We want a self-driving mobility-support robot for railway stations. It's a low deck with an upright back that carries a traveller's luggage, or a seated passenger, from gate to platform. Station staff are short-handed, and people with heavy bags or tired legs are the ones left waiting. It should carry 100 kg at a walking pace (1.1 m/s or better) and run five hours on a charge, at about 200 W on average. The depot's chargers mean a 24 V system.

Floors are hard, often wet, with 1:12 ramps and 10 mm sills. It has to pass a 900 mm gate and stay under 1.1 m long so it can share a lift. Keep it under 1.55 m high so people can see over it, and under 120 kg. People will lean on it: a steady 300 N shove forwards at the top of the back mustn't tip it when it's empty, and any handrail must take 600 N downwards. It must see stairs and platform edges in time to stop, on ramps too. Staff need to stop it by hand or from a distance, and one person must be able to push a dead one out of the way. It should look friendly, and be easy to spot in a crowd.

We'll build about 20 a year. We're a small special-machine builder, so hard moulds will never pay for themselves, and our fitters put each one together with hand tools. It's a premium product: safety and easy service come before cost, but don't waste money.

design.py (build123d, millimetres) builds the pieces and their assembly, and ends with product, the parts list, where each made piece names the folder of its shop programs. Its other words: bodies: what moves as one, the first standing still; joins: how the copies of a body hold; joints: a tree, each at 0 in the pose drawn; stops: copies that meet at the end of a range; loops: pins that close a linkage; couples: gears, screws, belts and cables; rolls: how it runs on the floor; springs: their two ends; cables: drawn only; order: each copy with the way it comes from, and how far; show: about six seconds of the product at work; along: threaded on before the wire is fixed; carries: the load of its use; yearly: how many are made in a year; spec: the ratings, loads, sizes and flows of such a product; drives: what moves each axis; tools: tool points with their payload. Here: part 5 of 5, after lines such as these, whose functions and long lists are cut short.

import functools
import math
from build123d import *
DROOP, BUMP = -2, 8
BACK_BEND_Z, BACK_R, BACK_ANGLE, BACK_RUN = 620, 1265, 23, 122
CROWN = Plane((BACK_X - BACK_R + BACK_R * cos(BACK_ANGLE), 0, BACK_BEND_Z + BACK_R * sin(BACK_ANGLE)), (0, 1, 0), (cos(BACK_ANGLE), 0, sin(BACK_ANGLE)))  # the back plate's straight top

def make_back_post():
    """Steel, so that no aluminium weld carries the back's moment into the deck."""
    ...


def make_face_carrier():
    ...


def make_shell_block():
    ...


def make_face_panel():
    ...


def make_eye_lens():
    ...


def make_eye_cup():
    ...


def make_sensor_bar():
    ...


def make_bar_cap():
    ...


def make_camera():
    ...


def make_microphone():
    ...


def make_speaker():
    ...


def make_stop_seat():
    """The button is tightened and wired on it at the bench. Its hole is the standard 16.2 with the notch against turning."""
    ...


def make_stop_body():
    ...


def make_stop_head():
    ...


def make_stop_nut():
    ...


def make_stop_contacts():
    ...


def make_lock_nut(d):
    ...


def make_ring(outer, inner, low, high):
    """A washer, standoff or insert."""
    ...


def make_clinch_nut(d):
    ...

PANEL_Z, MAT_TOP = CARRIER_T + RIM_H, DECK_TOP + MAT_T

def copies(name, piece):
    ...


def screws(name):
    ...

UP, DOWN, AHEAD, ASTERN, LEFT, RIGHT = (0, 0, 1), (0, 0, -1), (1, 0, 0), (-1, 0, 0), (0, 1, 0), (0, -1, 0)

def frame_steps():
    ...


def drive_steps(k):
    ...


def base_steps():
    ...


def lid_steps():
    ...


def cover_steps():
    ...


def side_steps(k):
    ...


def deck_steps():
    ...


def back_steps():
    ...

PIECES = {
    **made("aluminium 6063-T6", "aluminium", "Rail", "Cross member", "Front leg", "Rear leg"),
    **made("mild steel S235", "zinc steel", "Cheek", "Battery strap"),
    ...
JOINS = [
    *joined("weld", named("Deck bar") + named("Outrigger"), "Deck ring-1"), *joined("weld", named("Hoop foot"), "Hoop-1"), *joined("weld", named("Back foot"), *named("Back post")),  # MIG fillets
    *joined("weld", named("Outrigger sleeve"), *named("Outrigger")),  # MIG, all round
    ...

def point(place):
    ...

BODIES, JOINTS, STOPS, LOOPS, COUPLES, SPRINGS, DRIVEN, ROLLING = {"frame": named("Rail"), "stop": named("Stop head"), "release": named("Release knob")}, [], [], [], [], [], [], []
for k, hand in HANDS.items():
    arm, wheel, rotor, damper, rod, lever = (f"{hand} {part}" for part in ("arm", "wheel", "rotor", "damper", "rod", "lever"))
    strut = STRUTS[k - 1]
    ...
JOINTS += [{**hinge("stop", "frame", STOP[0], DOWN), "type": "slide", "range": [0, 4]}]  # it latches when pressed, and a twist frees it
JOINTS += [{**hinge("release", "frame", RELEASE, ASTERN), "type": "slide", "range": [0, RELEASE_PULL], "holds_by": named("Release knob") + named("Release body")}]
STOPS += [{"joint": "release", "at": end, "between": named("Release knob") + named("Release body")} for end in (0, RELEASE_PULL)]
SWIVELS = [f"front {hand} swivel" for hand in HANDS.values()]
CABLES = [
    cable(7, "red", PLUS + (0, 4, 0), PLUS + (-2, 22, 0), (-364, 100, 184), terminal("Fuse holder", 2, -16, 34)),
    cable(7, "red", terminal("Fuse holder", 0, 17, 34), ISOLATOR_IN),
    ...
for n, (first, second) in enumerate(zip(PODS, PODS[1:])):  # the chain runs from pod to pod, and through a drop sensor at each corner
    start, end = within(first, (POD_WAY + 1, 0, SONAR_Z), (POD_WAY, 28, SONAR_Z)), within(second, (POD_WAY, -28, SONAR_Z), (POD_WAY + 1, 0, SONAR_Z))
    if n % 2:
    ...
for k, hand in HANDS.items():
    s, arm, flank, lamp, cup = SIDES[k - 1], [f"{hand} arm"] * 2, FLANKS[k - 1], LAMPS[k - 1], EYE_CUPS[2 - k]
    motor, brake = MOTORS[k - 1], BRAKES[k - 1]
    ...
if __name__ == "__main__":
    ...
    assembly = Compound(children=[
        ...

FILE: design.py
        *copies("Back post", make_back_post()),  # Back post
        *copies("Back nut", make_lock_nut(8)),  # Back nut
        *copies("Back post nut", make_lock_nut(8)),  # Back post nut
        *copies("Face nut", make_clinch_nut(4)),  # Face nut
        *copies("Face carrier", make_face_carrier()),  # Face carrier
        *copies("Eye cup", make_eye_cup()),  # Eye cup
        *copies("Shell block", make_shell_block()),  # Shell block
        *copies("Block insert", make_ring(6, 5, -8, 0)),  # Block insert
        *copies("Face panel", make_face_panel()),  # Face panel
        *copies("Eye lens", make_eye_lens()),  # Eye lens
        *copies("Sensor bar", make_sensor_bar()),  # Sensor bar
        *copies("Camera", make_camera()),  # Camera
        *copies("Bar cap", make_bar_cap()),  # Bar cap
        *copies("Microphone", make_microphone()),  # Microphone
        *copies("Speaker", make_speaker()),  # Speaker
        *copies("Stop seat", make_stop_seat()),  # Stop seat
        *copies("Stop body", make_stop_body()),  # Stop body
        *copies("Stop head", make_stop_head()),  # Stop head
        *copies("Stop nut", make_stop_nut()),  # Stop nut
        *copies("Stop contacts", make_stop_contacts()),  # Stop contacts
        *screws("Frame screw"),  # Frame screw
        *screws("Hanger screw"),  # Hanger screw
        *screws("Leg screw"),  # Leg screw
        *screws("Bridge screw"),  # Bridge screw
        *screws("Castor screw"),  # Castor screw
        *screws("Anti-tip screw"),  # Anti-tip screw
        *screws("Roller screw"),  # Roller screw
        *screws("Cheek bolt"),  # Cheek bolt
        *screws("Pivot screw"),  # Pivot screw
        *screws("Strut screw"),  # Strut screw
        *screws("Adapter screw"),  # Adapter screw
        *screws("Gearhead screw"),  # Gearhead screw
        *screws("Motor screw"),  # Motor screw
        *screws("Brake screw"),  # Brake screw
        *screws("Encoder screw"),  # Encoder screw
        *screws("Wheel screw"),  # Wheel screw
        *screws("Tray screw"),  # Tray screw
        *screws("Strap screw"),  # Strap screw
        *screws("Keeper screw"),  # Keeper screw
        *screws("Drive screw"),  # Drive screw
        *screws("Power screw"),  # Power screw
        *screws("Computer screw"),  # Computer screw
        *screws("Shelf screw"),  # Shelf screw
        *screws("Board screw"),  # Board screw
        *screws("Scanner screw"),  # Scanner screw
        *screws("Bracket screw"),  # Bracket screw
        *screws("Service pod screw"),  # Service pod screw
        *screws("Cover screw"),  # Cover screw
        *screws("Lamp screw"),  # Lamp screw
        *screws("Cap screw"),  # Cap screw
        *screws("Seat screw"),  # Seat screw
        *screws("Drop sensor screw"),  # Drop sensor screw
        *screws("Floor holder screw"),  # Floor holder screw
        *screws("Top cover screw"),  # Top cover screw
        *screws("Carrier screw"),  # Carrier screw
        *screws("Belly screw"),  # Belly screw
        *screws("Panel screw"),  # Panel screw
        *screws("Post screw"),  # Post screw
        *screws("Ring bolt"),  # Ring bolt
        *screws("Pod screw"),  # Pod screw
        *screws("Radio screw"),  # Radio screw
        *screws("Hoop screw"),  # Hoop screw
        *screws("Back bolt"),  # Back bolt
        *screws("Outrigger bolt"),  # Outrigger bolt
        *screws("Back post bolt"),  # Back post bolt
        *screws("Block screw"),  # Block screw
        *screws("Face screw"),  # Face screw
        *screws("Neck screw"),  # Neck screw
        *screws("Camera screw"),  # Camera screw
    ])

product = {
    "name": "Station mobility-support robot",
    "yearly": 20,
    "pieces": PIECES,
    "bodies": BODIES,
    "joins": JOINS,
    "joints": JOINTS,
    "stops": STOPS,
    "loops": LOOPS,
    "couples": COUPLES,
    "springs": SPRINGS,
    "drives": DRIVEN,
    "rolls": {"along": AHEAD, "wheels": ROLLING},
    "tools": [{"on": "Deck mat-1", "at": [0, 0, MAT_TOP], "payload_kg": 100}],
    "carries": [{"on": ["Deck mat-1"], "newtons": 1000}],
    "cables": CABLES,
    "order": frame_steps() + drive_steps(1) + drive_steps(2) + base_steps() + lid_steps() + side_steps(1) + side_steps(2) + cover_steps() + deck_steps() + back_steps(),
    "show": [
        {"light": True, "seconds": 0.5},
        {"move": {"roll": 700}, "seconds": 2.5},
        {"move": {"left arm": BUMP}, "seconds": 0.4},
        {"move": {"left arm": 0, "right arm": BUMP}, "seconds": 0.4},
        {"move": {"right arm": 0, **dict.fromkeys(SWIVELS, 180)}, "seconds": 1},
        {"move": {"roll": 0}, "seconds": 2},
    ],
    "spec": {"size": [None, None, 1370], "grams": 90000, "volts": 24, "watts": 200, "run_hours": 5,
             "loads": [{"on": "Back plate-1", "newtons": 300, "way": AHEAD, "at": point(CROWN.location * Pos(0, BACK_RUN - 20, 0))},
                       {"on": "Hoop-1", "newtons": 600, "way": DOWN}, {"joint": "left wheel", "newton_metres": 56}]},
}
